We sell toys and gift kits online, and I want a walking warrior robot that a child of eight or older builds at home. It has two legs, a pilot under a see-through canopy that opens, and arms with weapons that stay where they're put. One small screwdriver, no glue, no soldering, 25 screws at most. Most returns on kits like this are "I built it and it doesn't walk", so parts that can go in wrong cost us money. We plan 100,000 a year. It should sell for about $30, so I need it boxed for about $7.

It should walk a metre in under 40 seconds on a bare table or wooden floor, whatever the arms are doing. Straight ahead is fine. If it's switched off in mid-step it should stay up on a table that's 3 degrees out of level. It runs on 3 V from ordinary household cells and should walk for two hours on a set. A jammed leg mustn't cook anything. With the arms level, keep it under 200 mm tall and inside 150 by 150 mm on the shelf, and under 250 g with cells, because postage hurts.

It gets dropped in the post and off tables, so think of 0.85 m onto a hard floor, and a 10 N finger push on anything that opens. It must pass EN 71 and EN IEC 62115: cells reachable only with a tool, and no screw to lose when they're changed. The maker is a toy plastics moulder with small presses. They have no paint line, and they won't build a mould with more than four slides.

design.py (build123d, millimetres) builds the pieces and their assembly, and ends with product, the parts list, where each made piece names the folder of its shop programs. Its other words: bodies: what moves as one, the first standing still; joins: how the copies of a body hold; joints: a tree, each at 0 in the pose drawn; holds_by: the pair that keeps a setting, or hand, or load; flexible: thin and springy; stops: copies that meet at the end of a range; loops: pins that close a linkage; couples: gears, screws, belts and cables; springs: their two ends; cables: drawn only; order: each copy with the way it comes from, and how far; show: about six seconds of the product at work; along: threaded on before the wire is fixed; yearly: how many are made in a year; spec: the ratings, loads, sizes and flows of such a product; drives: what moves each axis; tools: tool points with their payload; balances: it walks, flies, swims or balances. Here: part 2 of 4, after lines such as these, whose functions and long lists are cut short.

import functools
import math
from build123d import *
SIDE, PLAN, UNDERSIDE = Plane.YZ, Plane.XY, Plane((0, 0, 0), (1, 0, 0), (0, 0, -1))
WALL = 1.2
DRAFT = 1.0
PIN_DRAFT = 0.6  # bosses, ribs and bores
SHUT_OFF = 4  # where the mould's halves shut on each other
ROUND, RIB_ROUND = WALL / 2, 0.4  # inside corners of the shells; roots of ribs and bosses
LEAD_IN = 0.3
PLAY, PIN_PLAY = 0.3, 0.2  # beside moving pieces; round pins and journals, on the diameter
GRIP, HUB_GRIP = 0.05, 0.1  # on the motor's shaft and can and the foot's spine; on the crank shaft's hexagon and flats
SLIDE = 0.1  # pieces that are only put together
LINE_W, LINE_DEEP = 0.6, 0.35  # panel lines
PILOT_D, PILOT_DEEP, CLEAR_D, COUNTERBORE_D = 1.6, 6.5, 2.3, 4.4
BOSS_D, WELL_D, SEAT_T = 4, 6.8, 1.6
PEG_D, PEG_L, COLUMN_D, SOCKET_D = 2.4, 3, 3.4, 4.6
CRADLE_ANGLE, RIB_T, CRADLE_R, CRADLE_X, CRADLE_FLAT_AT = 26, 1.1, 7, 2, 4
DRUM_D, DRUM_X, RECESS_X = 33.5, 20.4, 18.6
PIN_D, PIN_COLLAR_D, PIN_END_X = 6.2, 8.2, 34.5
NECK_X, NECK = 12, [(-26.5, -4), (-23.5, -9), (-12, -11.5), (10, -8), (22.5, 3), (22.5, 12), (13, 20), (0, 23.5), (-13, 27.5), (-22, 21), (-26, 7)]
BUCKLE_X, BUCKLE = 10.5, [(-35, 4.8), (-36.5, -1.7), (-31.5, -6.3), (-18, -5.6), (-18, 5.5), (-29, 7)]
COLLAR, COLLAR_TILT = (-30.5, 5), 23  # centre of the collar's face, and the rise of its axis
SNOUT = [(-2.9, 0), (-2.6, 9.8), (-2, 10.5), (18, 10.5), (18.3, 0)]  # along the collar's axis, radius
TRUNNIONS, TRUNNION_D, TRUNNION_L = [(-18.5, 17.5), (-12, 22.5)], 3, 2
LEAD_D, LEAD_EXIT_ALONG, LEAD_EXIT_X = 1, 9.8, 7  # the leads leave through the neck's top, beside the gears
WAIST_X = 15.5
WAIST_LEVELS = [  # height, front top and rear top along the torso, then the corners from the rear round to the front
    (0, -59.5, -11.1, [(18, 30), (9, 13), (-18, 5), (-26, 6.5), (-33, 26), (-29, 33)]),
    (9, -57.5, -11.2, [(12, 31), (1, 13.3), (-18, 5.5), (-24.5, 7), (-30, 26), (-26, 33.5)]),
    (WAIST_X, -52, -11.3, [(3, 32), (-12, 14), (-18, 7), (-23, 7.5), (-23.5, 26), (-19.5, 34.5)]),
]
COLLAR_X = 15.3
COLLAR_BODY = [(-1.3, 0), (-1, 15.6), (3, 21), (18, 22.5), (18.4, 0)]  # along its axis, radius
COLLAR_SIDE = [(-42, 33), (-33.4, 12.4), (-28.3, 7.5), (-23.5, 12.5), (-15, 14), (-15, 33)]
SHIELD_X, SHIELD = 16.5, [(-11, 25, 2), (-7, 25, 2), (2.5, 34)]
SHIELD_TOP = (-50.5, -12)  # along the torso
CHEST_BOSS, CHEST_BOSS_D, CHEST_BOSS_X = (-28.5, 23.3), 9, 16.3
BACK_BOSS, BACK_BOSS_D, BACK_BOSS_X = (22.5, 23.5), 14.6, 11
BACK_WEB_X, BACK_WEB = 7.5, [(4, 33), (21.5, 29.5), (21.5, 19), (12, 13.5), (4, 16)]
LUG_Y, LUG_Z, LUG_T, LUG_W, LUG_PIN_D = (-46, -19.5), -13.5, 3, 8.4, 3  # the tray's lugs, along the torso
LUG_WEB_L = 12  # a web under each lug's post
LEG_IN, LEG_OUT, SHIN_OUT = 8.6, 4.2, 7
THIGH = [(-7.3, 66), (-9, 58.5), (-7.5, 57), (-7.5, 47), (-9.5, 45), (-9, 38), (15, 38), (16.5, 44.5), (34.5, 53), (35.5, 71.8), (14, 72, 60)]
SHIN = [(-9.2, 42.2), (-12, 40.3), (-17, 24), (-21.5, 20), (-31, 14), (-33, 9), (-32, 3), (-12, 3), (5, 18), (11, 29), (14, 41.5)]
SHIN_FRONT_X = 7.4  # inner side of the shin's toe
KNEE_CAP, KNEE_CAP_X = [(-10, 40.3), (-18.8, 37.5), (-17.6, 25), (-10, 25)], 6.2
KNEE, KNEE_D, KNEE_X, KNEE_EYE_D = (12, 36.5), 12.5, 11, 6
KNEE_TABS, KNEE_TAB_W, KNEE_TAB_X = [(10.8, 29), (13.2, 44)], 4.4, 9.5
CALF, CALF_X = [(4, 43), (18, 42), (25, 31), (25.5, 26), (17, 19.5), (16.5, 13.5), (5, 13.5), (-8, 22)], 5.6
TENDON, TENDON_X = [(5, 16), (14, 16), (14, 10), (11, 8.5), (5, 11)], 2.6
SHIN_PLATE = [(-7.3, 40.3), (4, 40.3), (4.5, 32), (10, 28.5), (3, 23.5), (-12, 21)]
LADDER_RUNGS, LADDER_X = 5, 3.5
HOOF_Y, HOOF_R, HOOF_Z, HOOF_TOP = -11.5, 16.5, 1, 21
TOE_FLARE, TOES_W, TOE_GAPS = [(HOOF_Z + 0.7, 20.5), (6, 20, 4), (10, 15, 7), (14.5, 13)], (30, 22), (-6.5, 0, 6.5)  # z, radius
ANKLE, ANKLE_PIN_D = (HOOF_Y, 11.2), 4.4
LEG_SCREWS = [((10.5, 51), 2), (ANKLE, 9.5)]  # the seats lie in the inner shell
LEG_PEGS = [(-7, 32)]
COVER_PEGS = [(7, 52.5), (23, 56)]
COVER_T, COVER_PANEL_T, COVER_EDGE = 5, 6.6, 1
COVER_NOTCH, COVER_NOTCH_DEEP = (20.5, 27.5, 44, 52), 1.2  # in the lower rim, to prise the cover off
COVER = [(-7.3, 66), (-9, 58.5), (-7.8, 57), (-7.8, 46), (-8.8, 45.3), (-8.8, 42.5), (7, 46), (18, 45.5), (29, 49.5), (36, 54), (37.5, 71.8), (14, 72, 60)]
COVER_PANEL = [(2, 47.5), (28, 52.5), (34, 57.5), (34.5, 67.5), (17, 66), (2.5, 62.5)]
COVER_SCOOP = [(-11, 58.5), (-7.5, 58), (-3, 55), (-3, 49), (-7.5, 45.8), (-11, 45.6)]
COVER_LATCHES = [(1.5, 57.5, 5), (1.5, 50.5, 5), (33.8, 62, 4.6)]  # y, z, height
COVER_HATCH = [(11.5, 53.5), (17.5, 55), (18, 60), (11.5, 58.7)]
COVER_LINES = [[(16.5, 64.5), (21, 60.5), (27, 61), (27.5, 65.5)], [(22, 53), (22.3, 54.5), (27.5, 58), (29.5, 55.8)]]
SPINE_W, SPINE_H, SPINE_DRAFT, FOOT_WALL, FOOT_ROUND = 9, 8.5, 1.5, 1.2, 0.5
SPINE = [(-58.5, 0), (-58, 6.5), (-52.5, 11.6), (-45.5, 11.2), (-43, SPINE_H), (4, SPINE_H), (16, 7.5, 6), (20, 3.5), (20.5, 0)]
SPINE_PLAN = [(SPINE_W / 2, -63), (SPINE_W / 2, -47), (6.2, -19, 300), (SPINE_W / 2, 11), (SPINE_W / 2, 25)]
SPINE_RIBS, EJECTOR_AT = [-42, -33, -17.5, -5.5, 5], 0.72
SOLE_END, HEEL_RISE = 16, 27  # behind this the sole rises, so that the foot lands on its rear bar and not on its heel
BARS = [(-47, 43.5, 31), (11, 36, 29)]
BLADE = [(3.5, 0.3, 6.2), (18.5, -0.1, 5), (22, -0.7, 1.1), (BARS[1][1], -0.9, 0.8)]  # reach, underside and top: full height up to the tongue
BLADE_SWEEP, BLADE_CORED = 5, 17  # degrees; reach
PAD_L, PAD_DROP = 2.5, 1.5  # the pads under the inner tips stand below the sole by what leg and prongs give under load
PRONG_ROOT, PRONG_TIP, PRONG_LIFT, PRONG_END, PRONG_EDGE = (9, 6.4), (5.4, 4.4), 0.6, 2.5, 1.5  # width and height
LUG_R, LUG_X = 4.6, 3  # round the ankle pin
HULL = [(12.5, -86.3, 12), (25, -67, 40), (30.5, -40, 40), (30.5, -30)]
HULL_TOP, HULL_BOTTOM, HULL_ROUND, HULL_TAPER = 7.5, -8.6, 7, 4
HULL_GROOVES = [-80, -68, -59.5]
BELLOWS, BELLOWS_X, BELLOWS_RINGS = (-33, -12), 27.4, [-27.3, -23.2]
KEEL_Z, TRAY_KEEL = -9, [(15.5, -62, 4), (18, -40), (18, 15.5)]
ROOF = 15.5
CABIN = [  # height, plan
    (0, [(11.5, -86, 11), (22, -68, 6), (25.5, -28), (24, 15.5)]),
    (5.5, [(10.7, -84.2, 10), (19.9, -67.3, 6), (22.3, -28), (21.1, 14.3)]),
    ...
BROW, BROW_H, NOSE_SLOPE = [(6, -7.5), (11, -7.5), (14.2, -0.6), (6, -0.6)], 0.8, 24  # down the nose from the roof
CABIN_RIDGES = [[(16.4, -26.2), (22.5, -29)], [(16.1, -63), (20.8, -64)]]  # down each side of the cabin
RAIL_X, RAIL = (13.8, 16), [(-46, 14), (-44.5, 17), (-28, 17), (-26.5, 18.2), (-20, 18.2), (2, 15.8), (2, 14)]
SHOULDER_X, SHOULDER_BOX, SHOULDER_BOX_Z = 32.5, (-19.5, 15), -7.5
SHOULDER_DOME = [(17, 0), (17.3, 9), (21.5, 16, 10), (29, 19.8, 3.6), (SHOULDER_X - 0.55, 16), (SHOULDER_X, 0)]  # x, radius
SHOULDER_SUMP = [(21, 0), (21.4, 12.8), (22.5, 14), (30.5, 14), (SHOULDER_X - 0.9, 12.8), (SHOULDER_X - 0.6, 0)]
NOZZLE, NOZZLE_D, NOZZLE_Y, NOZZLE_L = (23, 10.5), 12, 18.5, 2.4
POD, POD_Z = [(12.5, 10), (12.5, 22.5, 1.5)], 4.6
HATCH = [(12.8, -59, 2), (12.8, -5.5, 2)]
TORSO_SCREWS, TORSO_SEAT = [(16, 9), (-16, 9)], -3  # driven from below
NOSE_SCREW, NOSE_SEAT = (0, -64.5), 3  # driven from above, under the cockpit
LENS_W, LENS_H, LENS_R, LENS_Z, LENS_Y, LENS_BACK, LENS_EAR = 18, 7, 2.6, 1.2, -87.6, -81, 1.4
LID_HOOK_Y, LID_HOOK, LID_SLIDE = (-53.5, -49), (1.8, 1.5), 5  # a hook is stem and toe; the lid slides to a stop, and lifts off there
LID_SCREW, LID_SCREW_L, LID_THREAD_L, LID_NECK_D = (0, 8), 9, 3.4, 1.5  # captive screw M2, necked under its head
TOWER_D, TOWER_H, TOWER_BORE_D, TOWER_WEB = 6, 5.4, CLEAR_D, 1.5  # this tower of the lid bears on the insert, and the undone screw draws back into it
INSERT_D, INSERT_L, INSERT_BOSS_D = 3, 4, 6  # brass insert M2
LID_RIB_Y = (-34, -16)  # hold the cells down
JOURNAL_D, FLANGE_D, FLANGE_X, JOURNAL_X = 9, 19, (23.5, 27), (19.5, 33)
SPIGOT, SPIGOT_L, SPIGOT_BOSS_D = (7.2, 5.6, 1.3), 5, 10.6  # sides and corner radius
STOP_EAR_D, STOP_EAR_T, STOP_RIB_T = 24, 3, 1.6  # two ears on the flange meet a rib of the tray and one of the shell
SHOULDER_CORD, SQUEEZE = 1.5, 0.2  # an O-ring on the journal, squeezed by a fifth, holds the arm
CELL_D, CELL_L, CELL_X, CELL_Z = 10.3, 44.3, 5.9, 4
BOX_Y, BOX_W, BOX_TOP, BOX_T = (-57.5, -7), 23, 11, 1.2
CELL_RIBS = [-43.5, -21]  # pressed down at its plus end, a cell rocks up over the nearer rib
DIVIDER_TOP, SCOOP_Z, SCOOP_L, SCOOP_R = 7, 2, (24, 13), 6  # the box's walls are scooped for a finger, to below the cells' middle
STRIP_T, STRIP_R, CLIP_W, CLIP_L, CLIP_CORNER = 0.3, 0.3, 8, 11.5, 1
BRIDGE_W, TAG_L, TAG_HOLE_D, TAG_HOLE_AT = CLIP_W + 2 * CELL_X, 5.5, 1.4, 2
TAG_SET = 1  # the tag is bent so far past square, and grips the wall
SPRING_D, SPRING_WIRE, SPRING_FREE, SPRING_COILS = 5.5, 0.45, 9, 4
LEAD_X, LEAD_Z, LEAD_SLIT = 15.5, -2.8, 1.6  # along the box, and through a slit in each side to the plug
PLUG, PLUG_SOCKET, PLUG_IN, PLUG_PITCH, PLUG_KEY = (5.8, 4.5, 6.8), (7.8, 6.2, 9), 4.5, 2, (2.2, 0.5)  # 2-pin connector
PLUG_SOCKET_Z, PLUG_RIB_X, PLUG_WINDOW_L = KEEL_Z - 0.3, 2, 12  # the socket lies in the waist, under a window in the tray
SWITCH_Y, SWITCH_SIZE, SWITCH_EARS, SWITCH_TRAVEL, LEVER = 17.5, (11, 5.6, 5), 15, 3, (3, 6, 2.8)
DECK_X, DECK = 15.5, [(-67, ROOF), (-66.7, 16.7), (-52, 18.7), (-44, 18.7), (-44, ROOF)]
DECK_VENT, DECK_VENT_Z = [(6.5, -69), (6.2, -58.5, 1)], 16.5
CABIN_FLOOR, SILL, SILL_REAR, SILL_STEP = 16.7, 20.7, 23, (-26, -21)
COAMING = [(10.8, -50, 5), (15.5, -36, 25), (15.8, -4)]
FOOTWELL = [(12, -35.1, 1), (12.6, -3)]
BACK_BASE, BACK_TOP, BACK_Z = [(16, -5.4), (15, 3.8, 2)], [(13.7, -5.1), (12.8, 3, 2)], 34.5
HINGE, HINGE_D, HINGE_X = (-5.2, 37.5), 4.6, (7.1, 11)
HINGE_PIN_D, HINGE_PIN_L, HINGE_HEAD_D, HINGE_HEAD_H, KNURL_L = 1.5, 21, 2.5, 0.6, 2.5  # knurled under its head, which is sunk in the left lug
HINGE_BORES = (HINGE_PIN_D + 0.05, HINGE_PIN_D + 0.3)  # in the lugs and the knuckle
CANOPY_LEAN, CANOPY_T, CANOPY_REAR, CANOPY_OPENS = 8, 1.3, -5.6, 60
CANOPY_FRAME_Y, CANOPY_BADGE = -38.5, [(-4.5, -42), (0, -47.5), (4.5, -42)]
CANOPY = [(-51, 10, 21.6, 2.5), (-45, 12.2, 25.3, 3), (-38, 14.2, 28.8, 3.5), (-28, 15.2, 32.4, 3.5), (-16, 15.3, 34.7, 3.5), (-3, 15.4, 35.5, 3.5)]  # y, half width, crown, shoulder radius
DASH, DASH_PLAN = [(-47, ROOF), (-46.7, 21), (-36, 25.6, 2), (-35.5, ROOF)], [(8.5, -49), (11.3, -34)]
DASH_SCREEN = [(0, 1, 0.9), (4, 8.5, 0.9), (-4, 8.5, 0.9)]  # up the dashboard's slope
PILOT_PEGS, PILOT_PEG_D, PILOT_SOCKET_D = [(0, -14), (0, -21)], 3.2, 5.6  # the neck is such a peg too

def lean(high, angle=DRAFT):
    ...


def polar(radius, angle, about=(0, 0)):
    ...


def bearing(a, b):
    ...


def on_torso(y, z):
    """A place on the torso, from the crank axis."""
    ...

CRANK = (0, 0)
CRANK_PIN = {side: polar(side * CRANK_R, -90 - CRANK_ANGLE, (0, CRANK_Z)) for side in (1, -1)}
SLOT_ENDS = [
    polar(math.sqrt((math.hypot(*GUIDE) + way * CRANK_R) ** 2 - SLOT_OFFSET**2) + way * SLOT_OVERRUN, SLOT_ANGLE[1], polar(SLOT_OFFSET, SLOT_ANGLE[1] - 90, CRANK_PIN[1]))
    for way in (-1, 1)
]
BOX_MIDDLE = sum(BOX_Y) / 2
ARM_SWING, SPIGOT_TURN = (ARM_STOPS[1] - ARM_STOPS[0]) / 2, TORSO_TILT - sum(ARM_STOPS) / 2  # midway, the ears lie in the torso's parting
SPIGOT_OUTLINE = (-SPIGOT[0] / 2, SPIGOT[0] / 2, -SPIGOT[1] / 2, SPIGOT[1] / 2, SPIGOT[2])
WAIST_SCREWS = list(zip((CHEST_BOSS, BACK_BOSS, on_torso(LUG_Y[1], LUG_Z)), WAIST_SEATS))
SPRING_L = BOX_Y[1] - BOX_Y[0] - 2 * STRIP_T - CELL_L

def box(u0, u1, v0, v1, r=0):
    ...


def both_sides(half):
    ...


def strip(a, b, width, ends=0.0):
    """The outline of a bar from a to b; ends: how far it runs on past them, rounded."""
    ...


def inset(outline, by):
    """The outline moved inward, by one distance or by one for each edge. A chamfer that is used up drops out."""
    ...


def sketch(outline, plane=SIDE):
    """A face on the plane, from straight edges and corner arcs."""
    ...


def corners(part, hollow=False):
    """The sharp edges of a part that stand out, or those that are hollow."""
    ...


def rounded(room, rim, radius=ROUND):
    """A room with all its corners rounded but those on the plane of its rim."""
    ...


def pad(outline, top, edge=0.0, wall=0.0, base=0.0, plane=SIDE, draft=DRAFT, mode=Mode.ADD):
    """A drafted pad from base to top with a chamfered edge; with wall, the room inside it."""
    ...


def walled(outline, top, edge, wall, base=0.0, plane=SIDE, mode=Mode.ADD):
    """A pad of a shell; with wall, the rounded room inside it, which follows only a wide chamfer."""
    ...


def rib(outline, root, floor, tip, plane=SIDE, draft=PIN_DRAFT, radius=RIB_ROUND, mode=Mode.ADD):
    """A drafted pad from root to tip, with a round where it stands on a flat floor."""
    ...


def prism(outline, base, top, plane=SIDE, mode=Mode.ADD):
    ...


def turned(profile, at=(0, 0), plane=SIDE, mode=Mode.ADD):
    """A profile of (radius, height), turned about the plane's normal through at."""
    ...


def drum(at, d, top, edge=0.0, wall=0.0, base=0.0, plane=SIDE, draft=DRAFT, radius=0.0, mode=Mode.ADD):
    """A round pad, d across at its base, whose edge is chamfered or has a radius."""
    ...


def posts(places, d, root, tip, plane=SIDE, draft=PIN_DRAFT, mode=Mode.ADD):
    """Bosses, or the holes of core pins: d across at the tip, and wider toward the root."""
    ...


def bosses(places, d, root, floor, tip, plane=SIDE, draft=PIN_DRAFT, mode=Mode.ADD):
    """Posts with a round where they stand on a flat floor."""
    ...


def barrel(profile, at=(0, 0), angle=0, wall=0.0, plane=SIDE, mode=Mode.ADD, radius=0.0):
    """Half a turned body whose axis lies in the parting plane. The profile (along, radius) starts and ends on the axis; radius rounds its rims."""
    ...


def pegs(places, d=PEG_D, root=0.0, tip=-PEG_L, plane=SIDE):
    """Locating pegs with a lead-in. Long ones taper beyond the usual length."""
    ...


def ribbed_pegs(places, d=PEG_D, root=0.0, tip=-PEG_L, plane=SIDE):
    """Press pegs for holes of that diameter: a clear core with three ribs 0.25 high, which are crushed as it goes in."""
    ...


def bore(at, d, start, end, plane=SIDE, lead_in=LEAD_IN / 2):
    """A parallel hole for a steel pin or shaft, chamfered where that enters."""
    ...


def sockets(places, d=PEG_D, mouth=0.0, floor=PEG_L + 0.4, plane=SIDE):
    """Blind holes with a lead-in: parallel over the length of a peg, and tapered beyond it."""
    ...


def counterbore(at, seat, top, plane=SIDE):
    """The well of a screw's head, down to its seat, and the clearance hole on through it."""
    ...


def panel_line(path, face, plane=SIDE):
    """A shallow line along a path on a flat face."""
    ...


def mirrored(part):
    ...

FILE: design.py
@functools.cache
def waist_body(wall=0.0):
    """It runs on past the tray's keel, and is cut off there."""
    top = lambda y: on_torso(y, KEEL_Z + 1)
    with BuildPart() as collar:
        barrel(COLLAR_BODY, COLLAR, COLLAR_TILT, wall)
        walled(COLLAR_SIDE, COLLAR_X, 0.5, wall, mode=Mode.INTERSECT)
    with BuildPart() as body:
        levels = []
        for x, front, rear, corners in WAIST_LEVELS:
            outline, slant = [top(front), top(rear), *corners], 1.25 if x < WAIST_X else 0.9
            levels.append(sketch(inset(outline, [0, *[wall * slant] * (len(outline) - 1)]), SIDE.offset(x - wall * x / WAIST_X)))
        loft(levels, ruled=True)
        add(collar.part)
        outline = [top(SHIELD_TOP[0]), *SHIELD, top(SHIELD_TOP[1])]
        pad(inset(outline, [wall] * 4 + [0.2]), SHIELD_X - wall, 0.4 * (not wall), base=WAIST_X - 3)
        drum(BACK_BOSS, BACK_BOSS_D, BACK_BOSS_X, 0.7, wall, radius=ROUND * bool(wall))
        walled(BACK_WEB, BACK_WEB_X, 0.7, wall)
    return body.part


def over_waist(mode=Mode.SUBTRACT):
    """What lies above the waist's top edge."""
    pad([on_torso(y, z) for y, z, _ in box(-70, 0, KEEL_Z, KEEL_Z + 5)], SHIELD_X + 1, draft=-PIN_DRAFT, mode=mode)


@functools.cache
def waist_opening(gap=0.1):
    """Where the gearbox enters the waist."""
    with BuildPart() as opening:
        pad(NECK, NECK_X, 0.8, -gap)
        pad(BUCKLE, BUCKLE_X, 0.4, -gap)
        drum(CRANK, DRUM_D, DRUM_X, wall=-gap)
        barrel(SNOUT, COLLAR, COLLAR_TILT, -gap)
    return opening.part


def socket_cradle():
    """A rib in the shape of a T, notched for the motor's socket. The tray's floor holds the socket down."""
    (wide, deep, high), far = PLUG_SOCKET, SHIELD_X + 1
    middle, floor, reach = PLUG_SOCKET_Z - high / 2, PLUG_SOCKET_Z - high, deep / 2 + 2
    with BuildPart() as cradle:
        for a, b in (((BOX_MIDDLE - reach, middle), (BOX_MIDDLE + reach, middle)), ((BOX_MIDDLE, middle), (BOX_MIDDLE, floor - 2))):
            rib(strip(on_torso(*a), on_torso(*b), RIB_T + 0.3), far, SHIELD_X - WALL, PLUG_RIB_X)
        notch = inset(box(BOX_MIDDLE - deep / 2, BOX_MIDDLE + deep / 2, floor, PLUG_SOCKET_Z), -LEAD_IN)
        pad([on_torso(y, z) for y, z, _ in notch], wide / 2 + SLIDE, base=PLUG_RIB_X - 0.1, draft=6, mode=Mode.SUBTRACT)
    return cradle.part


def waist_half(side):
    far = SHIELD_X + 1
    front_lug = on_torso(LUG_Y[0], LUG_Z)
    with BuildPart() as room:
        add(waist_body(WALL))
        bosses(TRUNNIONS, TRUNNION_D + 2.4, far, WAIST_X - WALL, NECK_X + 0.1, mode=Mode.SUBTRACT)
        posts([front_lug], LUG_PIN_D + (2.3 if side > 0 else 1), far, LUG_T / 2 + 0.1, mode=Mode.SUBTRACT)
        for y in LUG_Y:
            pad(strip(on_torso(y, LUG_Z), on_torso(y, LUG_Z - LUG_WEB_L), RIB_T + 0.3), LUG_T, base=far, draft=PIN_DRAFT, mode=Mode.SUBTRACT)
        add(socket_cradle(), mode=Mode.SUBTRACT)
        for at, seat in WAIST_SCREWS:
            posts([at], WELL_D if side > 0 else BOSS_D, far, seat - SEAT_T if side > 0 else -1, mode=Mode.SUBTRACT)
    with BuildPart() as half:
        add(waist_body())
        over_waist()
        drum(CHEST_BOSS, CHEST_BOSS_D, CHEST_BOSS_X, 0.5, base=6)
        add(room.part, mode=Mode.SUBTRACT)
        add(waist_opening(), mode=Mode.SUBTRACT)
        sockets(TRUNNIONS, TRUNNION_D + 0.1, NECK_X + 0.1, NECK_X + TRUNNION_L + 0.1)
        if side > 0:
            for at, seat in WAIST_SCREWS:
                counterbore(at, seat, far)
                posts([at], BOSS_D + SLIDE, 0, seat - SEAT_T, mode=Mode.SUBTRACT)
            sockets([front_lug], LUG_PIN_D + 0.1, LUG_T / 2 + 0.1, WAIST_X - 2 * WALL)
        else:
            for at, seat in WAIST_SCREWS:
                posts([at], BOSS_D - lean(2 * seat, PIN_DRAFT), 0, SEAT_T - seat)
                sockets([at], PILOT_D, SEAT_T - seat, SEAT_T - seat + PILOT_DEEP + 2)
            drum(front_lug, LUG_PIN_D, -LUG_T / 2 - PEG_L, LEAD_IN, base=LUG_T / 2 + 0.1, draft=PIN_DRAFT)
    return half.part


def make_waist_left():
    return waist_half(1)


def make_waist_right():
    return mirrored(waist_half(-1))


# Legs: two shells round the foot's lug, and a cover. x = 0 is the seam.


@functools.cache
def toes(wall=0.0):
    """The flare on the hoof's side."""
    with BuildPart() as flare:
        barrel([(HOOF_Z + 0.3, 0), *TOE_FLARE, (TOE_FLARE[-1][0] + 0.3, 0)], (HOOF_Y, 0), 90, wall, radius=ROUND * (wall == WALL))
        plan = [(-2, -TOES_W[0] / 2), (22, -TOES_W[1] / 2), (22, TOES_W[1] / 2), (-2, TOES_W[0] / 2)]
        prism(inset([(x, HOOF_Y + y) for x, y in plan], wall), 0, HOOF_TOP, PLAN, Mode.INTERSECT)
    return flare.part


@functools.cache
def leg_body(outer, wall=0.0):
    thigh, shin = (LEG_OUT, SHIN_OUT) if outer else (LEG_IN, SHIN_FRONT_X)
    inside = ROUND * bool(wall)
    with BuildPart() as body:
        walled(THIGH, thigh, 0 if outer else 0.5, wall)
        walled(SHIN, shin, 1.2, wall)
        walled(CALF, CALF_X, 1, wall)
        barrel([(HOOF_Z, 0), (HOOF_Z + 0.3, HOOF_R), (15, HOOF_R - 1.5, 13), (HOOF_TOP, 4), (HOOF_TOP + 0.1, 0)], (HOOF_Y, 0), 90, wall, radius=inside)
        add(toes(wall))
        cap = [(0, 0), (KNEE_CAP_X - 2.5 - wall / 2, 0.2), (KNEE_CAP_X - wall, 5.5 - wall)]
        loft([sketch(inset(KNEE_CAP, [wall + lean(x), wall + back, wall + lean(x), 0]), SIDE.offset(x)) for x, back in cap], ruled=True)
        if outer:
            drum(KNEE, KNEE_D, KNEE_X - 0.5 * bool(wall), 0.8, wall, base=2, radius=inside)
    return body.part


def ankle_channel(mode=Mode.SUBTRACT):
    """The notch for the foot's spine. The leg's screws draw the shells against its sides."""
    with BuildPart() as channel:
        pad(box(SPINE[0][0], ANKLE[0] + HOOF_R + 4, -2, SPINE_H + lean(SPINE_PLAN[2][0], SHUT_OFF)), SPINE_W, draft=SHUT_OFF)
        pad(inset(both_sides(SPINE_PLAN), GRIP / 2 - lean(3, SPINE_DRAFT)), SPINE_H + 1, base=-3, plane=PLAN, draft=SPINE_DRAFT, mode=Mode.INTERSECT)
    add(channel.part, mode=mode)


def leg_shell(outer):
    far, face = HOOF_R + 4, LEG_OUT if outer else LEG_IN
    eye = PIN_D + PIN_PLAY - 2 * lean(LEG_IN + LEG_OUT, PIN_DRAFT) * outer  # at the face; it follows the pins' taper
    slot = lambda width: strip(*SLOT_ENDS, width, width / 2)
    with BuildPart() as room:
        add(leg_body(outer, WALL))
        bosses([CRANK_PIN[1]], eye + 2.4, far, face - WALL, -1, mode=Mode.SUBTRACT)
        rib(slot(eye + 2.7), face, face - WALL, -1, mode=Mode.SUBTRACT)
        bosses(LEG_PEGS, COLUMN_D if outer else SOCKET_D, far, (SHIN_OUT if outer else SHIN_FRONT_X) - WALL, -1, mode=Mode.SUBTRACT)
        bosses([LEG_SCREWS[0][0]], BOSS_D if outer else WELL_D, far, face - WALL, -1, mode=Mode.SUBTRACT)
        posts([ANKLE], ANKLE_PIN_D if outer else WELL_D, far, -1 if outer else LEG_SCREWS[1][1] - SEAT_T, mode=Mode.SUBTRACT)
    with BuildPart() as shell:
        add(leg_body(outer))
        pad(TENDON, TENDON_X, 0.6)
        for k in range(LADDER_RUNGS):
            rung = [CALF[1][i] + (CALF[2][i] - CALF[1][i]) * (k + 0.5) / LADDER_RUNGS for i in (0, 1)]
            drum(rung, 1.5, LADDER_X, 0.2)
        if outer:
            pad(SHIN_PLATE, SHIN_OUT + 0.6, 0.5, base=SHIN_OUT - 1.3)
            pad(strip(*KNEE_TABS, KNEE_TAB_W), KNEE_TAB_X, 0.4, base=LEG_OUT - 1)
        with BuildPart(mode=Mode.SUBTRACT):  # lines between the toes
            for y in TOE_GAPS:
                pad(box(HOOF_Y + y - 0.6, HOOF_Y + y + 0.6, HOOF_Z - 1, 8), HOOF_R + 0.1, base=22, draft=1.5)
            add(toes(LINE_DEEP), mode=Mode.SUBTRACT)
        add(room.part, mode=Mode.SUBTRACT)
        ankle_channel()
        posts([CRANK_PIN[1]], eye, -0.1, face + 0.1, mode=Mode.SUBTRACT)
        pad(slot(eye + 2 * lean(face, PIN_DRAFT)), face + 0.1, draft=PIN_DRAFT, mode=Mode.SUBTRACT)
        if outer:
            drum(KNEE, KNEE_EYE_D + 0.3, KNEE_X - 0.5, 0.3, base=KNEE_X + 1, mode=Mode.SUBTRACT)
            drum(KNEE, KNEE_EYE_D - 2, KNEE_X - 0.1, 0.3, base=KNEE_X - 0.6)
            reach = LEG_SCREWS[1][1] - SEAT_T
            posts([ANKLE], ANKLE_PIN_D - lean(2 * reach, PIN_DRAFT), 0, -reach)  # the ankle pin
            sockets([ANKLE], PILOT_D, -reach, 6)
            sockets([LEG_SCREWS[0][0]], PILOT_D, 0, LEG_OUT + 0.1)
            pegs(LEG_PEGS)
            ribbed_pegs(COVER_PEGS, PEG_D, LEG_OUT, LEG_OUT + PEG_L)
        else:
            for at, seat in LEG_SCREWS:
                counterbore(at, seat, far)
            posts([LEG_SCREWS[0][0]], CLEAR_D, -0.1, LEG_SCREWS[0][1], mode=Mode.SUBTRACT)
            sockets(LEG_PEGS, PEG_D + 0.1, floor=SHIN_FRONT_X - WALL)
    return shell.part


@functools.cache
def make_leg_left_outer():
    return leg_shell(True)


@functools.cache
def make_leg_right_inner():
    return leg_shell(False)


def make_leg_left_inner():
    return mirrored(make_leg_right_inner())


def make_leg_right_outer():
    return mirrored(make_leg_left_outer())


@functools.cache
def cover_body(wall=0.0):
    with BuildPart() as body:
        pad(COVER, COVER_T, COVER_EDGE, wall)
        pad(COVER_PANEL, COVER_PANEL_T, 1.5, wall, base=2)
        pad(COVER_SCOOP, COVER_T - 2.2, 0.9, -wall, base=COVER_T + 1, mode=Mode.SUBTRACT)
    return body.part


@functools.cache
def make_thigh_cover_left():
    """x = 0 lies on the leg's outer face."""
    with BuildPart() as cover:
        add(cover_body())
        for y, z, high in COVER_LATCHES:
            pad(box(y - 1.8, y + 2.4, z - high / 2, z + high / 2), COVER_PANEL_T + 0.3, 0.5, base=COVER_T - 0.8)
        add(cover_body(WALL), mode=Mode.SUBTRACT)
        pad(box(*COVER_NOTCH), COVER_NOTCH_DEEP, mode=Mode.SUBTRACT)
        prism(COVER_HATCH, COVER_PANEL_T - 0.25, COVER_PANEL_T + 1, mode=Mode.SUBTRACT)
        for path in COVER_LINES:
            panel_line(path, COVER_PANEL_T)
        posts(COVER_PEGS, SOCKET_D, COVER_PANEL_T - WALL / 2 - 0.2, 0)
        sockets(COVER_PEGS, floor=COVER_PANEL_T - WALL - 0.2)
    return cover.part


def make_thigh_cover_right():
    return mirrored(make_thigh_cover_left())


def prong_size(x, reach):
    """Half width and height of a prong, so far from the middle of the spine."""
    width, high = (a + (b - a) * x / abs(reach) for a, b in zip(PRONG_ROOT, PRONG_TIP))
    return width / 2, high


def across_prong(x, reach, tilt):
    way = math.copysign(1, reach)
    return Plane((way * x, 0, 0), (0, 1, 0), (1, 0, lean(way, tilt)))


def prong(y, reach):
    """A tapered half of a cross bar, from the spine out to reach."""
    sections = []
    for x, tilt in ((SPINE_W / 2 - 1, -2 * DRAFT), (abs(reach), 2 * DRAFT)):
        half, top = prong_size(x, reach)
        outline = [(half, PRONG_LIFT), (half - 0.25, top - PRONG_EDGE), (half - 0.25 - PRONG_EDGE * 0.8, top)]
        sections.append(sketch([(y + u, v) for u, v in both_sides(outline)], across_prong(x, reach, tilt)))
    return sections


def groove(y, reach, side):
    """The room under a prong on one side of its rib, with a round roof."""
    sections, low, rib_side = [], PRONG_LIFT - 1, RIB_T / 2
    for x, tilt in ((SPINE_W / 2 + 0.3, -2 * DRAFT), (abs(reach) - PRONG_END - FOOT_WALL, 2 * DRAFT)):
        half, top = (size - FOOT_WALL for size in prong_size(x, reach))
        r = 0.45 * (half - 0.25 - rib_side)
        outline = [(rib_side - 0.07, low), (half, low), (half - 0.25, top - 0.2, r), (rib_side, top - 0.2, r)]
        sections.append(sketch([(y + side * u, *rest) for u, *rest in outline], across_prong(x, reach, tilt)))
    return sections


def blade_section(x, low, top, wall=0.0, tilt=0.0):
    """Across the rear inner prong, widest where the other prongs' undersides lie; with wall, across the room under it."""
    y, reach, _ = BARS[1]
    half = (PRONG_ROOT[0] + (PRONG_TIP[0] - PRONG_ROOT[0]) * x / reach) / 2
    outline = [(half - wall - 0.3, low - 1), (half - wall - 0.9, top - wall)] if wall else [(half - 0.4, low), (half, PRONG_LIFT), (half - 1.2, top)]
    return sketch([(y + lean(x, BLADE_SWEEP) + u, v) for u, v in both_sides(outline)], Plane((-x, 0, 0), (0, 1, 0), (1, 0, -lean(1, tilt))))


def blade(wall=0.0):
    """The rear inner prong; with wall, the room under its thick part."""
    if not wall:
        return [blade_section(*level) for level in BLADE]
    root, knee = BLADE[:2]
    level = lambda x: [a + (b - a) * (x - root[0]) / (knee[0] - root[0]) for a, b in zip(root, knee)]
    return [blade_section(*level(x), wall, tilt) for x, tilt in ((SPINE_W / 2 + 0.3, -2 * DRAFT), (BLADE_CORED, 2 * DRAFT))]


def heel_wedge(mode=Mode.SUBTRACT):
    end = SPINE[-1][0] + 1
    prism([(SOLE_END, 0), (end, 0), (end, lean(end - SOLE_END, HEEL_RISE))], -SPINE_W, SPINE_W, mode=mode)


def tip_pad(y, reach):
    """The pad under an inner tip, ramped in front."""
    half = PRONG_TIP[0] / 2 - 0.2
    top, sole = box(0.2 - reach, PAD_L + 0.2 - reach, y - half, y + half), box(0.3 - reach, PAD_L - reach, y, y + half - 0.1)
    loft([sketch(top, PLAN.offset(PRONG_LIFT)), sketch(sole, PLAN.offset(-PAD_DROP))], ruled=True)


FULL_PRONGS = [(BARS[0][0], -BARS[0][1]), *[(y, outer) for y, _, outer in BARS]]


@functools.cache
def foot_body(wall=0.0):
    with BuildPart() as body:
        prism(inset(SPINE, [wall] * (len(SPINE) - 1) + [-bool(wall)]), -SPINE_W, SPINE_W)
        pad(both_sides(SPINE_PLAN), SPINE[2][1] + 0.1, 1.5, wall, base=-bool(wall), plane=PLAN, draft=SPINE_DRAFT, mode=Mode.INTERSECT)
        for y, reach in FULL_PRONGS * (not wall):
            loft(prong(y, reach), ruled=True)
        loft(blade(wall), ruled=True)
    return body.part


def ankle_eye():
    """The arch that the ankle pin passes through, open to the sole."""
    (y, z), r = ANKLE, ANKLE_PIN_D / 2 + 0.15
    with BuildPart() as eye:
        prism([(y - r - 0.2, 2), (y + r + 0.2, 2), (y + r, z + r, r - 0.1), (y - r, z + r, r - 0.1)], -SPINE_W, SPINE_W)
        pad(box(-LUG_X - 0.35, LUG_X + 0.35, -30, 10), 20, base=SPINE_H - 2, plane=PLAN, draft=SHUT_OFF, mode=Mode.INTERSECT)
    return eye.part


@functools.cache
def make_foot_left():
    with BuildPart() as room:
        add(foot_body(FOOT_WALL))
        for y in SPINE_RIBS:
            pad(box(-SPINE_W / 2 - 0.3, SPINE_W / 2 + 0.3, y - 0.65, y + 0.65), -2, base=12, plane=PLAN, draft=PIN_DRAFT, mode=Mode.SUBTRACT)
        along_blade = [(-x, BARS[1][0] + lean(x, BLADE_SWEEP)) for x in (SPINE_W / 2 - 0.3, BLADE_CORED + 1)]
        pad(strip(*along_blade, RIB_T), -2, base=7, plane=PLAN, draft=PIN_DRAFT, mode=Mode.SUBTRACT)
        add([bay.fillet(FOOT_ROUND, corners(bay).filter_by(lambda edge: edge.center().Z > 0)) for bay in room.solids()], mode=Mode.REPLACE)
        for y, reach in FULL_PRONGS:
            for side in (1, -1):
                loft(groove(y, reach, side), ruled=True)
            posts([(EJECTOR_AT * reach, y)], 2, 7, -2, PLAN, mode=Mode.SUBTRACT)
    with BuildPart() as lug:
        prism([(ANKLE[0] - LUG_R - 0.2, SPINE_H - 1), (ANKLE[0] + LUG_R + 0.2, SPINE_H - 1), (ANKLE[0] + LUG_R, ANKLE[1] + LUG_R, LUG_R - 0.1), (ANKLE[0] - LUG_R, ANKLE[1] + LUG_R, LUG_R - 0.1)], -SPINE_W, SPINE_W)
        pad(box(-LUG_X, LUG_X, -30, 10), 20, base=SPINE_H - 1, plane=PLAN, draft=2, mode=Mode.INTERSECT)
    with BuildPart() as foot:
        add(foot_body())
        add(lug.part)
        for (y, inner, _), sweep in zip(BARS, (0, BLADE_SWEEP)):
            tip_pad(y + lean(inner, sweep), inner)
            with BuildPart():  # collar at the prongs' roots
                prism([(y - 5.2, 0), (y + 5.2, 0), (y + 4.9, 7.4, 3.5), (y - 4.9, 7.4, 3.5)], -SPINE_W, SPINE_W)
                pad(box(-SPINE_W / 2 - 1.2, SPINE_W / 2 + 1.2, y - 6, y + 6), SPINE_H, plane=PLAN, mode=Mode.INTERSECT)
        add(room.part, mode=Mode.SUBTRACT)
        add(ankle_eye(), mode=Mode.SUBTRACT)
        heel_wedge()
    return foot.part


def make_foot_right():
    return mirrored(make_foot_left())


# Torso: a tray and a shell that part at z = 0, drawn from the shoulder axis.


def hull(outline, high, wall=0.0, taper=0.0, round_=HULL_ROUND):
    """The torso's rounded flank, high (or deep) at its square rear end, and tapering toward the nose."""
    way, rear, plan, sections = math.copysign(1, high), outline[-1][1], both_sides(outline), []
    for angle in (0, 22, 44, 64, 80):
        rise, back = math.sin(math.radians(angle)) / math.sin(math.radians(80)), 1 - math.cos(math.radians(angle))
        z = (abs(high) - wall) * rise
        by = [wall + lean(z, 2 * DRAFT) + (round_ - wall) * back * (p[1] != rear or q[1] != rear) * (p[1] != q[1] or bool(taper)) for p, q in zip(plan, plan[1:] + plan)]
        level = Plane((0, 0, way * (z - lean(rear, taper) * rise)), (1, 0, 0), (0, -way * lean(rise, taper), 1))
        sections.append(sketch(inset(plan, by), level))
    loft(sections)


def bellows(high, wall=0.0):
    """The narrow neck between the flank and the shoulder, with two rings round it."""
    way = math.copysign(1, high)
    hull([(BELLOWS_X, BELLOWS[0]), (BELLOWS_X, BELLOWS[1])], high - way * 2, wall, round_=5)
    for y in BELLOWS_RINGS * (not wall):
        hull([(BELLOWS_X + 1.7, y - 1.4), (BELLOWS_X + 1.7, y + 1.4)], high - way * 0.7, round_=6)


def hull_grooves(high):
    way = math.copysign(1, high)
    with BuildPart() as under:
        hull(HULL, high, LINE_DEEP, HULL_TAPER)
        if way > 0:
            add(cabin())
    with BuildPart() as grooves:
        for y in HULL_GROOVES:
            for side in (1, -1):
                pad(box(side * 13.5, side * 34, y - 0.7, y + 0.7), -way, base=way * 10, plane=PLAN, draft=2)
        add(under.part, mode=Mode.SUBTRACT)
    return grooves.part


def across(profile, side, way, wall=0.0, mode=Mode.ADD):
    """Half a body turned about the shoulder axis, above or below the parting."""
    barrel(profile, (0, 0), 90 - 90 * side, wall, PLAN if way > 0 else UNDERSIDE, mode)

@functools.cache
def tray_body(wall=0.0):
    with BuildPart() as body:
        hull(HULL, HULL_BOTTOM, wall, HULL_TAPER)
        if not wall:
            add(hull_grooves(HULL_BOTTOM), mode=Mode.SUBTRACT)
        bellows(HULL_BOTTOM, wall)
        walled(both_sides(TRAY_KEEL), KEEL_Z, 0.8, wall, plane=PLAN)
        walled(box(0.3 - SHOULDER_X, SHOULDER_X - 0.3, *SHOULDER_BOX, 3), SHOULDER_BOX_Z, 0.8, wall, plane=PLAN)
        for side in (1, -1):
            across(SHOULDER_SUMP, side, -1, wall)
        walled(both_sides(POD), -POD_Z, 0.5, wall, plane=PLAN)
    return body.part


@functools.cache
def cabin(wall=0.0):
    """The upper body, with its rounded nose."""
    with BuildPart() as body:
        loft([sketch(inset(both_sides(plan), 1.1 * wall), PLAN.offset(z - wall * (z / ROOF) ** 3)) for z, plan in CABIN])
    return body.part


def cabin_ridges():
    with BuildPart() as ridges:
        for side in (1, -1):
            for path in CABIN_RIDGES:
                pad(strip(*[(side * x, y) for x, y in path], 2 * LINE_W), ROOF - 0.2, base=HULL_TOP - 3, plane=PLAN)
        add(cabin(-LINE_DEEP), mode=Mode.INTERSECT)
    return ridges.part


@functools.cache
def shell_body(wall=0.0):
    with BuildPart() as body:
        hull(HULL, HULL_TOP, wall, HULL_TAPER)
        if not wall:
            add(hull_grooves(HULL_TOP), mode=Mode.SUBTRACT)
        add(cabin(wall))
        bellows(HULL_TOP, wall)
        for side in (1, -1):
            across(SHOULDER_DOME, side, 1, wall)
            x, z, r = side * NOZZLE[0], NOZZLE[1], NOZZLE_D / 2 + 0.6
            with BuildPart():  # the nozzle's housing
                prism(inset([(x - r - 1, -2), (x + r + 1, -2), (x + r, z + r, r - 0.1), (x - r, z + r, r - 0.1)], wall), 0, -25, Plane.XZ)
                pad(box(-40, 40, 2, NOZZLE_Y), 20, wall=wall, plane=PLAN, mode=Mode.INTERSECT)
        pad(both_sides(POD), POD_Z, 0.5, wall, plane=PLAN)
    return body.part


def make_nose_lens():
    """Drawn on Plane.XZ, whose heights run toward the nose."""
    back, front = -LENS_BACK, -LENS_Y
    outline = box(-LENS_W / 2, LENS_W / 2, LENS_Z - LENS_H / 2, LENS_Z + LENS_H / 2, LENS_R)
    with BuildPart() as lens:
        pad(outline, front, base=back, plane=Plane.XZ)
        fillet(lens.faces().sort_by(Axis.Y)[0].edges(), 1.5)
        prism(box(-LENS_W / 2 - LENS_EAR, LENS_W / 2 + LENS_EAR, LENS_Z - 1.5, LENS_Z + 1.5), back, back + 1.2, Plane.XZ)  # ears
        pad(outline, front, 1.2, 1.2, back, Plane.XZ, mode=Mode.SUBTRACT)
    return lens.part


RING_SEAT_X, RIB_ROOT = FLANGE_X[0] - 1.3 * SHOULDER_CORD, 22


def torso_openings(way, mode=Mode.SUBTRACT):
    """The notches in the rim for the lens with its ears, the shoulder journals and the switch lever."""
    high, half = way * (LENS_H / 2 + 0.1) + LENS_Z, LENS_W / 2 + 0.1
    r = min(LENS_R, abs(high) - 0.3)
    slot = (LEVER[0] + SWITCH_TRAVEL) / 2 + 0.5
    eye, seat = (JOURNAL_D + PIN_PLAY) / 2, JOURNAL_D / 2 + SHOULDER_CORD * (1 - SQUEEZE)
    ring_seat = [(RING_SEAT_X, eye), (RING_SEAT_X + 0.03, seat), (FLANGE_X[0] + 1, seat), (FLANGE_X[0] + 1, eye)]
    with BuildPart(mode=Mode.PRIVATE) as notches:
        prism([(-half - 0.1, -way), (half + 0.1, -way), (half, high, r), (-half, high, r)], -LENS_BACK, 2 - LENS_Y, Plane.XZ)
        prism(box(-half - LENS_EAR, half + LENS_EAR, LENS_BACK - 1.3, LENS_BACK), -way, LENS_Z + way * 1.6, PLAN)
        prism(box(-slot, slot, POD[1][1] - 2, POD[1][1] + 1), -way, way * (LEVER[2] / 2 + 0.5), PLAN)
        for side in (1, -1):
            across([(JOURNAL_X[0], 0), (JOURNAL_X[0], eye), *ring_seat, (SHOULDER_X + 1, eye), (SHOULDER_X + 1, 0)], side, way)
    add(notches.part, mode=mode)


def journal_ribs(way):
    """The cradles on both sides of each connector's flange, of which the inner one holds the O-ring; and the stop between them."""
    for side in (1, -1):
        for x0, x1 in ((RING_SEAT_X - 1.1, FLANGE_X[0] - 0.1), (FLANGE_X[1] + 0.1, FLANGE_X[1] + 1.8)):
            pad(box(side * x0, side * x1, -7.5, 7.5), -way, base=way * RIB_ROOT, plane=PLAN, draft=PIN_DRAFT, mode=Mode.SUBTRACT)
        stop = box(side * (FLANGE_X[0] - 1), side * (FLANGE_X[1] + 1), -STOP_RIB_T / 2, STOP_RIB_T / 2)
        pad(stop, way * (FLANGE_D / 2 + PLAY), base=way * RIB_ROOT, plane=PLAN, draft=PIN_DRAFT, mode=Mode.SUBTRACT)


def lug_outline(y):
    r = LUG_W / 2
    return [(y - r - 0.3, KEEL_Z + 0.5), (y + r + 0.3, KEEL_Z + 0.5), (y + r, LUG_Z - r, r - 0.1), (y - r, LUG_Z - r, r - 0.1)]


LUG_HOLES = (LUG_PIN_D + 0.15, BOSS_D + 0.15)
SWITCH_POSTS = [(side * SWITCH_EARS / 2, SWITCH_Y + 0.5) for side in (1, -1)]


def plug_window(top, grow=0.0, base=KEEL_Z - 0.1, mode=Mode.SUBTRACT):
    """Through the floor and the wall between the cells. It passes the plug, and overlaps the socket's ends."""
    half = PLUG[0] / 2 + PLAY
    pad(inset(box(-half, half, BOX_MIDDLE - PLUG_WINDOW_L / 2, BOX_MIDDLE + PLUG_WINDOW_L / 2), -grow), top, base=base, plane=PLAN, draft=-DRAFT, mode=mode)


def make_torso_tray():
    floor, half = KEEL_Z + WALL / 2, BOX_W / 2
    scoop = [(BOX_MIDDLE + y, *rest) for y, *rest in both_sides([(SCOOP_L[0] / 2, BOX_TOP + 0.1), (SCOOP_L[1] / 2, SCOOP_Z, SCOOP_R)])]
    beside_stop = lambda edge: all(abs(end.Y) < STOP_RIB_T for end in edge.vertices())  # stays sharp, for the flange's ears
    with BuildPart() as room:
        add(tray_body(WALL))
        journal_ribs(-1)
        posts([NOSE_SCREW], BOSS_D, KEEL_Z, 1, PLAN, mode=Mode.SUBTRACT)
        pad(box(-LENS_W / 2, LENS_W / 2, LENS_BACK + 0.1, LENS_BACK + 1.3), 1, base=KEEL_Z, plane=PLAN, draft=0.3, mode=Mode.SUBTRACT)  # backs the lens
        roots = new_edges(tray_body(WALL), combined=room.part).filter_by(lambda edge: edge.bounding_box().max.Z < -WALL)
        fillet([edge for edge in corners(room.part) if edge in roots and not beside_stop(edge)], RIB_ROUND)
        bosses(TORSO_SCREWS, WELL_D, 2 * KEEL_Z, KEEL_Z + WALL, TORSO_SEAT + SEAT_T, PLAN, mode=Mode.SUBTRACT)
        bosses(SWITCH_POSTS, COLUMN_D, KEEL_Z, WALL - POD_Z, -STRIP_T, PLAN, mode=Mode.SUBTRACT)
    with BuildPart() as cell_room:
        pad(box(-half - 0.05, half + 0.05, *BOX_Y), KEEL_Z + WALL, base=BOX_TOP, plane=PLAN, draft=0.5)
        pad(box(-0.73, 0.73, BOX_Y[0] + 5, BOX_Y[1] + 1), DIVIDER_TOP, base=KEEL_Z, plane=PLAN, draft=0.55, mode=Mode.SUBTRACT)  # between the cells
        for y in CELL_RIBS:
            pad(box(-half - 1, half + 1, y - 0.6, y + 0.6), CELL_Z - 2.5, base=KEEL_Z, plane=PLAN, draft=PIN_DRAFT, mode=Mode.SUBTRACT)
        fillet(corners(cell_room.part).filter_by(lambda edge: edge.bounding_box().min.Z < floor + WALL), ROUND)
        for side in (1, -1):
            turned([(0, -BOX_Y[0] - 2), (CELL_D / 2 + 0.03, -BOX_Y[0] - 2), (CELL_D / 2 + 0.03, -BOX_Y[1] + 2), (0, -BOX_Y[1] + 2)], (side * CELL_X, CELL_Z), Plane.XZ)
    with BuildPart() as tray:
        add(tray_body())
        add(room.part, mode=Mode.SUBTRACT)
        outside = box(-half - BOX_T, half + BOX_T, BOX_Y[0] - BOX_T, BOX_Y[1] + BOX_T, ROUND + WALL)
        rib(inset(outside, -lean(BOX_TOP - floor, 0.5)), floor, KEEL_Z + WALL, BOX_TOP, PLAN, 0.5, ROUND)
        add(cell_room.part, mode=Mode.SUBTRACT)
        prism(scoop, -LEAD_X, LEAD_X, mode=Mode.SUBTRACT)
        pad(box(-LEAD_X, LEAD_X, BOX_MIDDLE - LEAD_SLIT / 2, BOX_MIDDLE + LEAD_SLIT / 2), BOX_TOP, base=LEAD_Z - LEAD_D, plane=PLAN, draft=-2 * DRAFT, mode=Mode.SUBTRACT)
        plug_window(BOX_TOP)
        torso_openings(-1)
        for y, d in zip(LUG_Y, LUG_HOLES):  # the waist closes on these lugs
            with BuildPart():
                prism(lug_outline(y), -LUG_T, LUG_T)
                pad(box(-LUG_T / 2, LUG_T / 2, y - LUG_W, y + LUG_W), 2 * LUG_Z, base=KEEL_Z + 0.5, plane=PLAN, mode=Mode.INTERSECT)
                posts([(y, LUG_Z)], d, LUG_T, -LUG_T, mode=Mode.SUBTRACT)
        for at in TORSO_SCREWS:
            counterbore(at, TORSO_SEAT, KEEL_Z - 1, PLAN)
        posts([NOSE_SCREW], BOSS_D - 0.01, 0, NOSE_SEAT - SEAT_T, PLAN)
        sockets([NOSE_SCREW], PILOT_D, NOSE_SEAT - SEAT_T, NOSE_SEAT - SEAT_T - PILOT_DEEP, PLAN)
        pegs(SWITCH_POSTS, 1.9, -STRIP_T, 2, PLAN)
    return tray.part


def rail(side, gap=0.0):
    """The stepped rim beside the cockpit; with gap, the room that the cockpit leaves for it, in which it can slide forward."""
    x0, x1 = RAIL_X[0] - gap, RAIL_X[1] + 30 * gap
    outline = [*RAIL[:4], *[(y + LID_SLIDE * bool(gap), z) for y, z in RAIL[4:]]]
    with BuildPart() as rim:
        prism(inset(outline, -gap), -SHOULDER_X, SHOULDER_X)
        loft([sketch(box(side * (x0 - lean(ROOF - z)), side * (x1 + lean(ROOF - z, 9)), -50, 5), PLAN.offset(z)) for z in (ROOF - 1.2, ROOF + 5)], ruled=True, mode=Mode.INTERSECT)
    return rim.part


def hatch(top, mode=Mode.SUBTRACT):
    """The cells go in here, and the cockpit's hooks through the two notches at its front edge, which is their stop."""
    half = HATCH[0][0] + LID_HOOK[1] + 0.2
    prism(both_sides(HATCH), ROOF - WALL - 0.1, top, PLAN, mode)
    prism(box(-half, half, HATCH[0][1], LID_HOOK_Y[0]), ROOF - WALL - 0.1, top, PLAN, mode)


def make_torso_shell():
    nose = Plane((0, CABIN[-1][1][0][1], ROOF), (1, 0, 0), (0, *polar(1, 90 + NOSE_SLOPE)))
    with BuildPart() as room:
        add(shell_body(WALL))
        journal_ribs(1)
        posts(TORSO_SCREWS, BOSS_D, ROOF + 5, -1, PLAN, mode=Mode.SUBTRACT)
        posts([LID_SCREW], INSERT_BOSS_D, ROOF, ROOF - INSERT_L - 1 - WALL, PLAN, mode=Mode.SUBTRACT)
        pad(strip(LID_SCREW, (0, CABIN[0][1][-1][1]), 2 * WALL), ROOF - INSERT_L - 1, base=ROOF, plane=PLAN, mode=Mode.SUBTRACT)  # ties it to the rear wall
        posts(SWITCH_POSTS, BOSS_D, ROOF, STRIP_T, PLAN, mode=Mode.SUBTRACT)
        posts([NOSE_SCREW], WELL_D, ROOF, NOSE_SEAT - SEAT_T, PLAN, mode=Mode.SUBTRACT)
    with BuildPart() as shell:
        add(shell_body())
        add([rail(1), rail(-1), cabin_ridges()])
        for side in (1, -1):
            pad([(side * x, y) for x, y in BROW], BROW_H, base=-1.2, plane=nose, draft=35)
            drum((side * NOZZLE[0], NOZZLE[1]), NOZZLE_D, -NOZZLE_Y - NOZZLE_L, 0.5, base=0.8 - NOZZLE_Y, plane=Plane.XZ)
        add(room.part, mode=Mode.SUBTRACT)
        torso_openings(1)
        hatch(ROOF + 0.1)
        posts(TORSO_SCREWS, BOSS_D - 0.05, 0, TORSO_SEAT + SEAT_T, PLAN)
        sockets(TORSO_SCREWS, PILOT_D, TORSO_SEAT + SEAT_T, PILOT_DEEP + 3, PLAN)
        bore(LID_SCREW, INSERT_D - GRIP, ROOF, ROOF - INSERT_L - 1, PLAN)
        counterbore(NOSE_SCREW, NOSE_SEAT, ROOF + 0.1, PLAN)
        sockets(SWITCH_POSTS, 2, STRIP_T, 2.5, PLAN)
    return shell.part


def make_shoulder_connector():
    """z is the distance from the middle of the torso. The inner journal carries the O-ring."""
    r, end = JOURNAL_D / 2, JOURNAL_X[1] + SPIGOT_L
    rib = STOP_RIB_T / 2 - lean(RIB_ROOT - STOP_EAR_D / 2, PIN_DRAFT)  # half its thickness, where the ears meet it
    with BuildPart() as connector:
        drum((0, 0), STOP_EAR_D, FLANGE_X[0] + STOP_EAR_T, base=FLANGE_X[0], plane=PLAN)
        for angle in (90, 270):
            tip = polar(-rib / math.sin(math.radians(ARM_SWING)), angle)
            prism([tip, *[polar(STOP_EAR_D, angle + way * ARM_SWING, tip) for way in (-1, 1)]], *FLANGE_X, PLAN, Mode.SUBTRACT)
        drum((0, 0), FLANGE_D, FLANGE_X[1], 0.4, base=FLANGE_X[0], plane=PLAN)
        turned([(0, JOURNAL_X[0] + 0.5), (r - LEAD_IN, JOURNAL_X[0] + 0.5), (r, JOURNAL_X[0] + 0.8), (r, FLANGE_X[0]), (0, FLANGE_X[0])], plane=PLAN)
        turned([(0, FLANGE_X[1]), (r, FLANGE_X[1]), (r, FLANGE_X[1] + 2), (r - 0.05, JOURNAL_X[1]), (0, JOURNAL_X[1])], plane=PLAN)
        pad(box(*SPIGOT_OUTLINE), end, LEAD_IN, base=JOURNAL_X[1], plane=PLAN, draft=PIN_DRAFT)
        posts([(0, 0)], JOURNAL_D - 4, JOURNAL_X[0], end - PILOT_DEEP - 1.5, PLAN, mode=Mode.SUBTRACT)  # cored
        sockets([(0, 0)], PILOT_D, end, end - PILOT_DEEP - 0.2, PLAN)
    return connector.part


def contact_clip(width):
    """A strip folded over the end wall of the cell box. y = 0 is the wall's inner face, z = 0 its top."""
    t, r, top = STRIP_T, STRIP_R, STRIP_R + STRIP_T
    with BuildPart() as clip:
        outer = [(-t, -CLIP_L), (-t, top, top), (BOX_T + t + lean(top, TAG_SET), top, top), (BOX_T + t - lean(TAG_L, TAG_SET), -TAG_L)]
        inner = [(BOX_T - lean(TAG_L, TAG_SET), -TAG_L), (BOX_T + lean(r, TAG_SET), r, r), (0, r, r), (0, -CLIP_L)]
        prism([*outer, *inner], -width / 2, width / 2)
        fillet([e for e in clip.edges().filter_by(Axis.Y) if e.center().Z < -1], CLIP_CORNER)
        with Locations(Location((0, BOX_T + t / 2, TAG_HOLE_AT - TAG_L), (90, 0, 0))):
            Cylinder(TAG_HOLE_D / 2, 3 * t, mode=Mode.SUBTRACT)  # takes the lead
    return clip.part


def make_end_contact():
    return contact_clip(CLIP_W)


def make_bridge_contact():
    return contact_clip(BRIDGE_W)


def make_cell_spring():
    with BuildPart() as spring:
        with BuildSketch():
            Circle(SPRING_D / 2)
            Circle(SPRING_D / 2 - SPRING_WIRE, mode=Mode.SUBTRACT)
        extrude(amount=SPRING_L)
    return spring.part


# Cockpit, which is also the lid of the cell box; canopy and pilot


def back_wall(wall=0.0):
    plans = ((BACK_BASE, ROOF - bool(wall)), (BACK_TOP, BACK_Z - wall))
    with BuildPart() as body:
        loft([sketch(inset(both_sides(plan), wall), PLAN.offset(z)) for plan, z in plans], ruled=True)
    return rounded(body.part, PLAN.offset(ROOF - 1)) if wall else body.part


def sill_line(gap=0.0):
    """What lies below the joint between cockpit and canopy."""
    return [(-70, 10), (-70, SILL + gap), (SILL_STEP[0] - gap, SILL + gap), (SILL_STEP[1] - gap, SILL_REAR + gap), (10, SILL_REAR + gap), (10, 10)]


def dashboard(wall=0.0):
    with BuildPart() as hood:
        prism(inset(DASH, [wall, wall, wall, -wall]), -SHOULDER_X, SHOULDER_X)
        pad(both_sides(DASH_PLAN), BACK_Z, wall=wall, base=ROOF - 1, plane=PLAN, draft=CANOPY_LEAN, mode=Mode.INTERSECT)
    return hood.part


HINGE_SEAT_X = HINGE_X[1] - HINGE_HEAD_H


def make_cockpit():
    r = HINGE_D / 2
    with BuildPart() as cockpit:
        pad(both_sides(COAMING), SILL_REAR + 1, base=ROOF, plane=PLAN, draft=4)
        prism(sill_line(), -SHOULDER_X, SHOULDER_X, mode=Mode.INTERSECT)
        with BuildPart():  # the deck ahead of the canopy
            prism(DECK, -SHOULDER_X, SHOULDER_X)
            pad(both_sides([(DECK_X - 0.8, DECK[0][0] + 0.1), (DECK_X, -40)]), ROOF + 4, base=ROOF, plane=PLAN, draft=6, mode=Mode.INTERSECT)
        prism(both_sides(DECK_VENT), DECK_VENT_Z, SILL, PLAN, Mode.SUBTRACT)
        pad(both_sides(FOOTWELL), CABIN_FLOOR, base=SILL_REAR + 0.5, plane=PLAN, mode=Mode.SUBTRACT)
        add(dashboard())
        pad(DASH_SCREEN, 0.4, base=-0.2, plane=Plane((0, *DASH[1]), (1, 0, 0), (0, *polar(1, 90 + bearing(DASH[1], DASH[2])))), draft=30)
        add(dashboard(WALL), mode=Mode.SUBTRACT)
        add(back_wall())
        for side in (1, -1):  # hinge lugs, on pillars behind the pilot
            with BuildPart():
                prism([(HINGE[0] - r - 0.3, ROOF + 0.5), (HINGE[0] + r + 0.3, ROOF + 0.5), (HINGE[0] + r, HINGE[1] + r, r - 0.1), (HINGE[0] - r, HINGE[1] + r, r - 0.1)], -SHOULDER_X, SHOULDER_X)
                pad(box(side * (HINGE_X[0] - 0.2), side * (HINGE_X[1] + 0.2), -20, 10), HINGE[1] + 4, base=ROOF, plane=PLAN, draft=0.55, mode=Mode.INTERSECT)
        pad(strip((0, 3), LID_SCREW, TOWER_D + 1, TOWER_D / 2 + 0.5), ROOF + SEAT_T, 0.3, base=ROOF, plane=PLAN)  # tab for the lid's screw
        drum(LID_SCREW, TOWER_D, ROOF + TOWER_H, 0.3, base=ROOF, plane=PLAN)
        add(back_wall(WALL), mode=Mode.SUBTRACT)
        add([rail(1, 0.1), rail(-1, 0.1)], mode=Mode.SUBTRACT)
        posts([LID_SCREW], TOWER_BORE_D, ROOF, ROOF + TOWER_H - TOWER_WEB, PLAN, mode=Mode.SUBTRACT)
        bore(LID_SCREW, LID_NECK_D + PIN_PLAY, ROOF + TOWER_H, ROOF, PLAN)  # the thread is driven through it once, and then stays behind it
        bore(HINGE, HINGE_BORES[0], HINGE_SEAT_X, 0)
        bore(HINGE, HINGE_BORES[0], -HINGE_X[0] + 0.1, -HINGE_X[1] - 1, lead_in=LEAD_IN)
        drum(HINGE, HINGE_HEAD_D + PLAY, HINGE_SEAT_X, base=HINGE_X[1] + 0.5, mode=Mode.SUBTRACT)
        for side in (1, -1):  # hooks under the roof, and ribs over the cells
            (stem, toe), edge, under = LID_HOOK, HATCH[0][0] - 0.2, ROOF - WALL - 0.15
            pad(box(side * (edge - stem), side * (edge + toe), *LID_HOOK_Y), under - toe, 0.4, base=ROOF, plane=PLAN)
            pad(box(side * (edge - stem), side * edge, HATCH[0][1] + LID_SLIDE, LID_HOOK_Y[0] + 1), under - toe / 2, base=ROOF, plane=PLAN)  # the stop
            prism(box(side * edge, side * DECK_X, LID_HOOK_Y[0] - 1, LID_HOOK_Y[1] + 1), under, ROOF, PLAN, Mode.SUBTRACT)
            rib(box(side * CELL_X - 0.55, side * CELL_X + 0.55, *LID_RIB_Y), ROOF + WALL / 4, ROOF, CELL_Z + CELL_D / 2 + 0.5, PLAN)
        ribbed_pegs(PILOT_PEGS, PILOT_PEG_D, CABIN_FLOOR, CABIN_FLOOR + PEG_L, PLAN)
    return cockpit.part


@functools.cache
def canopy_body(wall=0.0):
    """Arched sections along the torso, closed at the front and open at the rear."""
    sections = []
    for y, half, top, corner in CANOPY:
        half, top, low = half - wall, top - wall * (1.2 if y < -36 else 1.02), SILL - 7
        shoulder = (half - lean(top - SILL, CANOPY_LEAN), top - 1.2, corner - wall)
        sections.append(sketch([(0, top + 0.3, 3.6 * half), *reversed(both_sides([shoulder, (half + lean(SILL - low, CANOPY_LEAN), low)]))], Plane.XZ.offset(-y)))
    with BuildPart() as body:
        loft(sections)
        plan = both_sides([(10.3, COAMING[0][1] + 0.6, 5), (22, -33), (22, CANOPY_REAR + (wall and wall + 1))])
        leans = (CANOPY_LEAN, DRAFT, DRAFT, DRAFT, CANOPY_LEAN, CANOPY_LEAN)
        loft([sketch(inset(plan, [wall + lean(z - SILL, a) for a in leans]), PLAN.offset(z)) for z in (SILL - 3, BACK_Z + 3)], ruled=True, mode=Mode.INTERSECT)
    return body.part


def canopy_trim():
    """The lines in the canopy's skin: one round the front pane, and a triangle on that pane."""
    with BuildPart() as trim:
        pad(box(-DECK_X - 1, DECK_X + 1, CANOPY_FRAME_Y - LINE_W / 2, CANOPY_FRAME_Y + LINE_W / 2), BACK_Z, base=SILL - 1, plane=PLAN, draft=-DRAFT)
        pad(inset(CANOPY_BADGE, -LINE_W / 2), BACK_Z, base=SILL, plane=PLAN, draft=-DRAFT)
        pad(inset(CANOPY_BADGE, LINE_W / 2), BACK_Z, base=SILL, plane=PLAN, mode=Mode.SUBTRACT)
        add(canopy_body(LINE_DEEP), mode=Mode.SUBTRACT)
    return trim.part
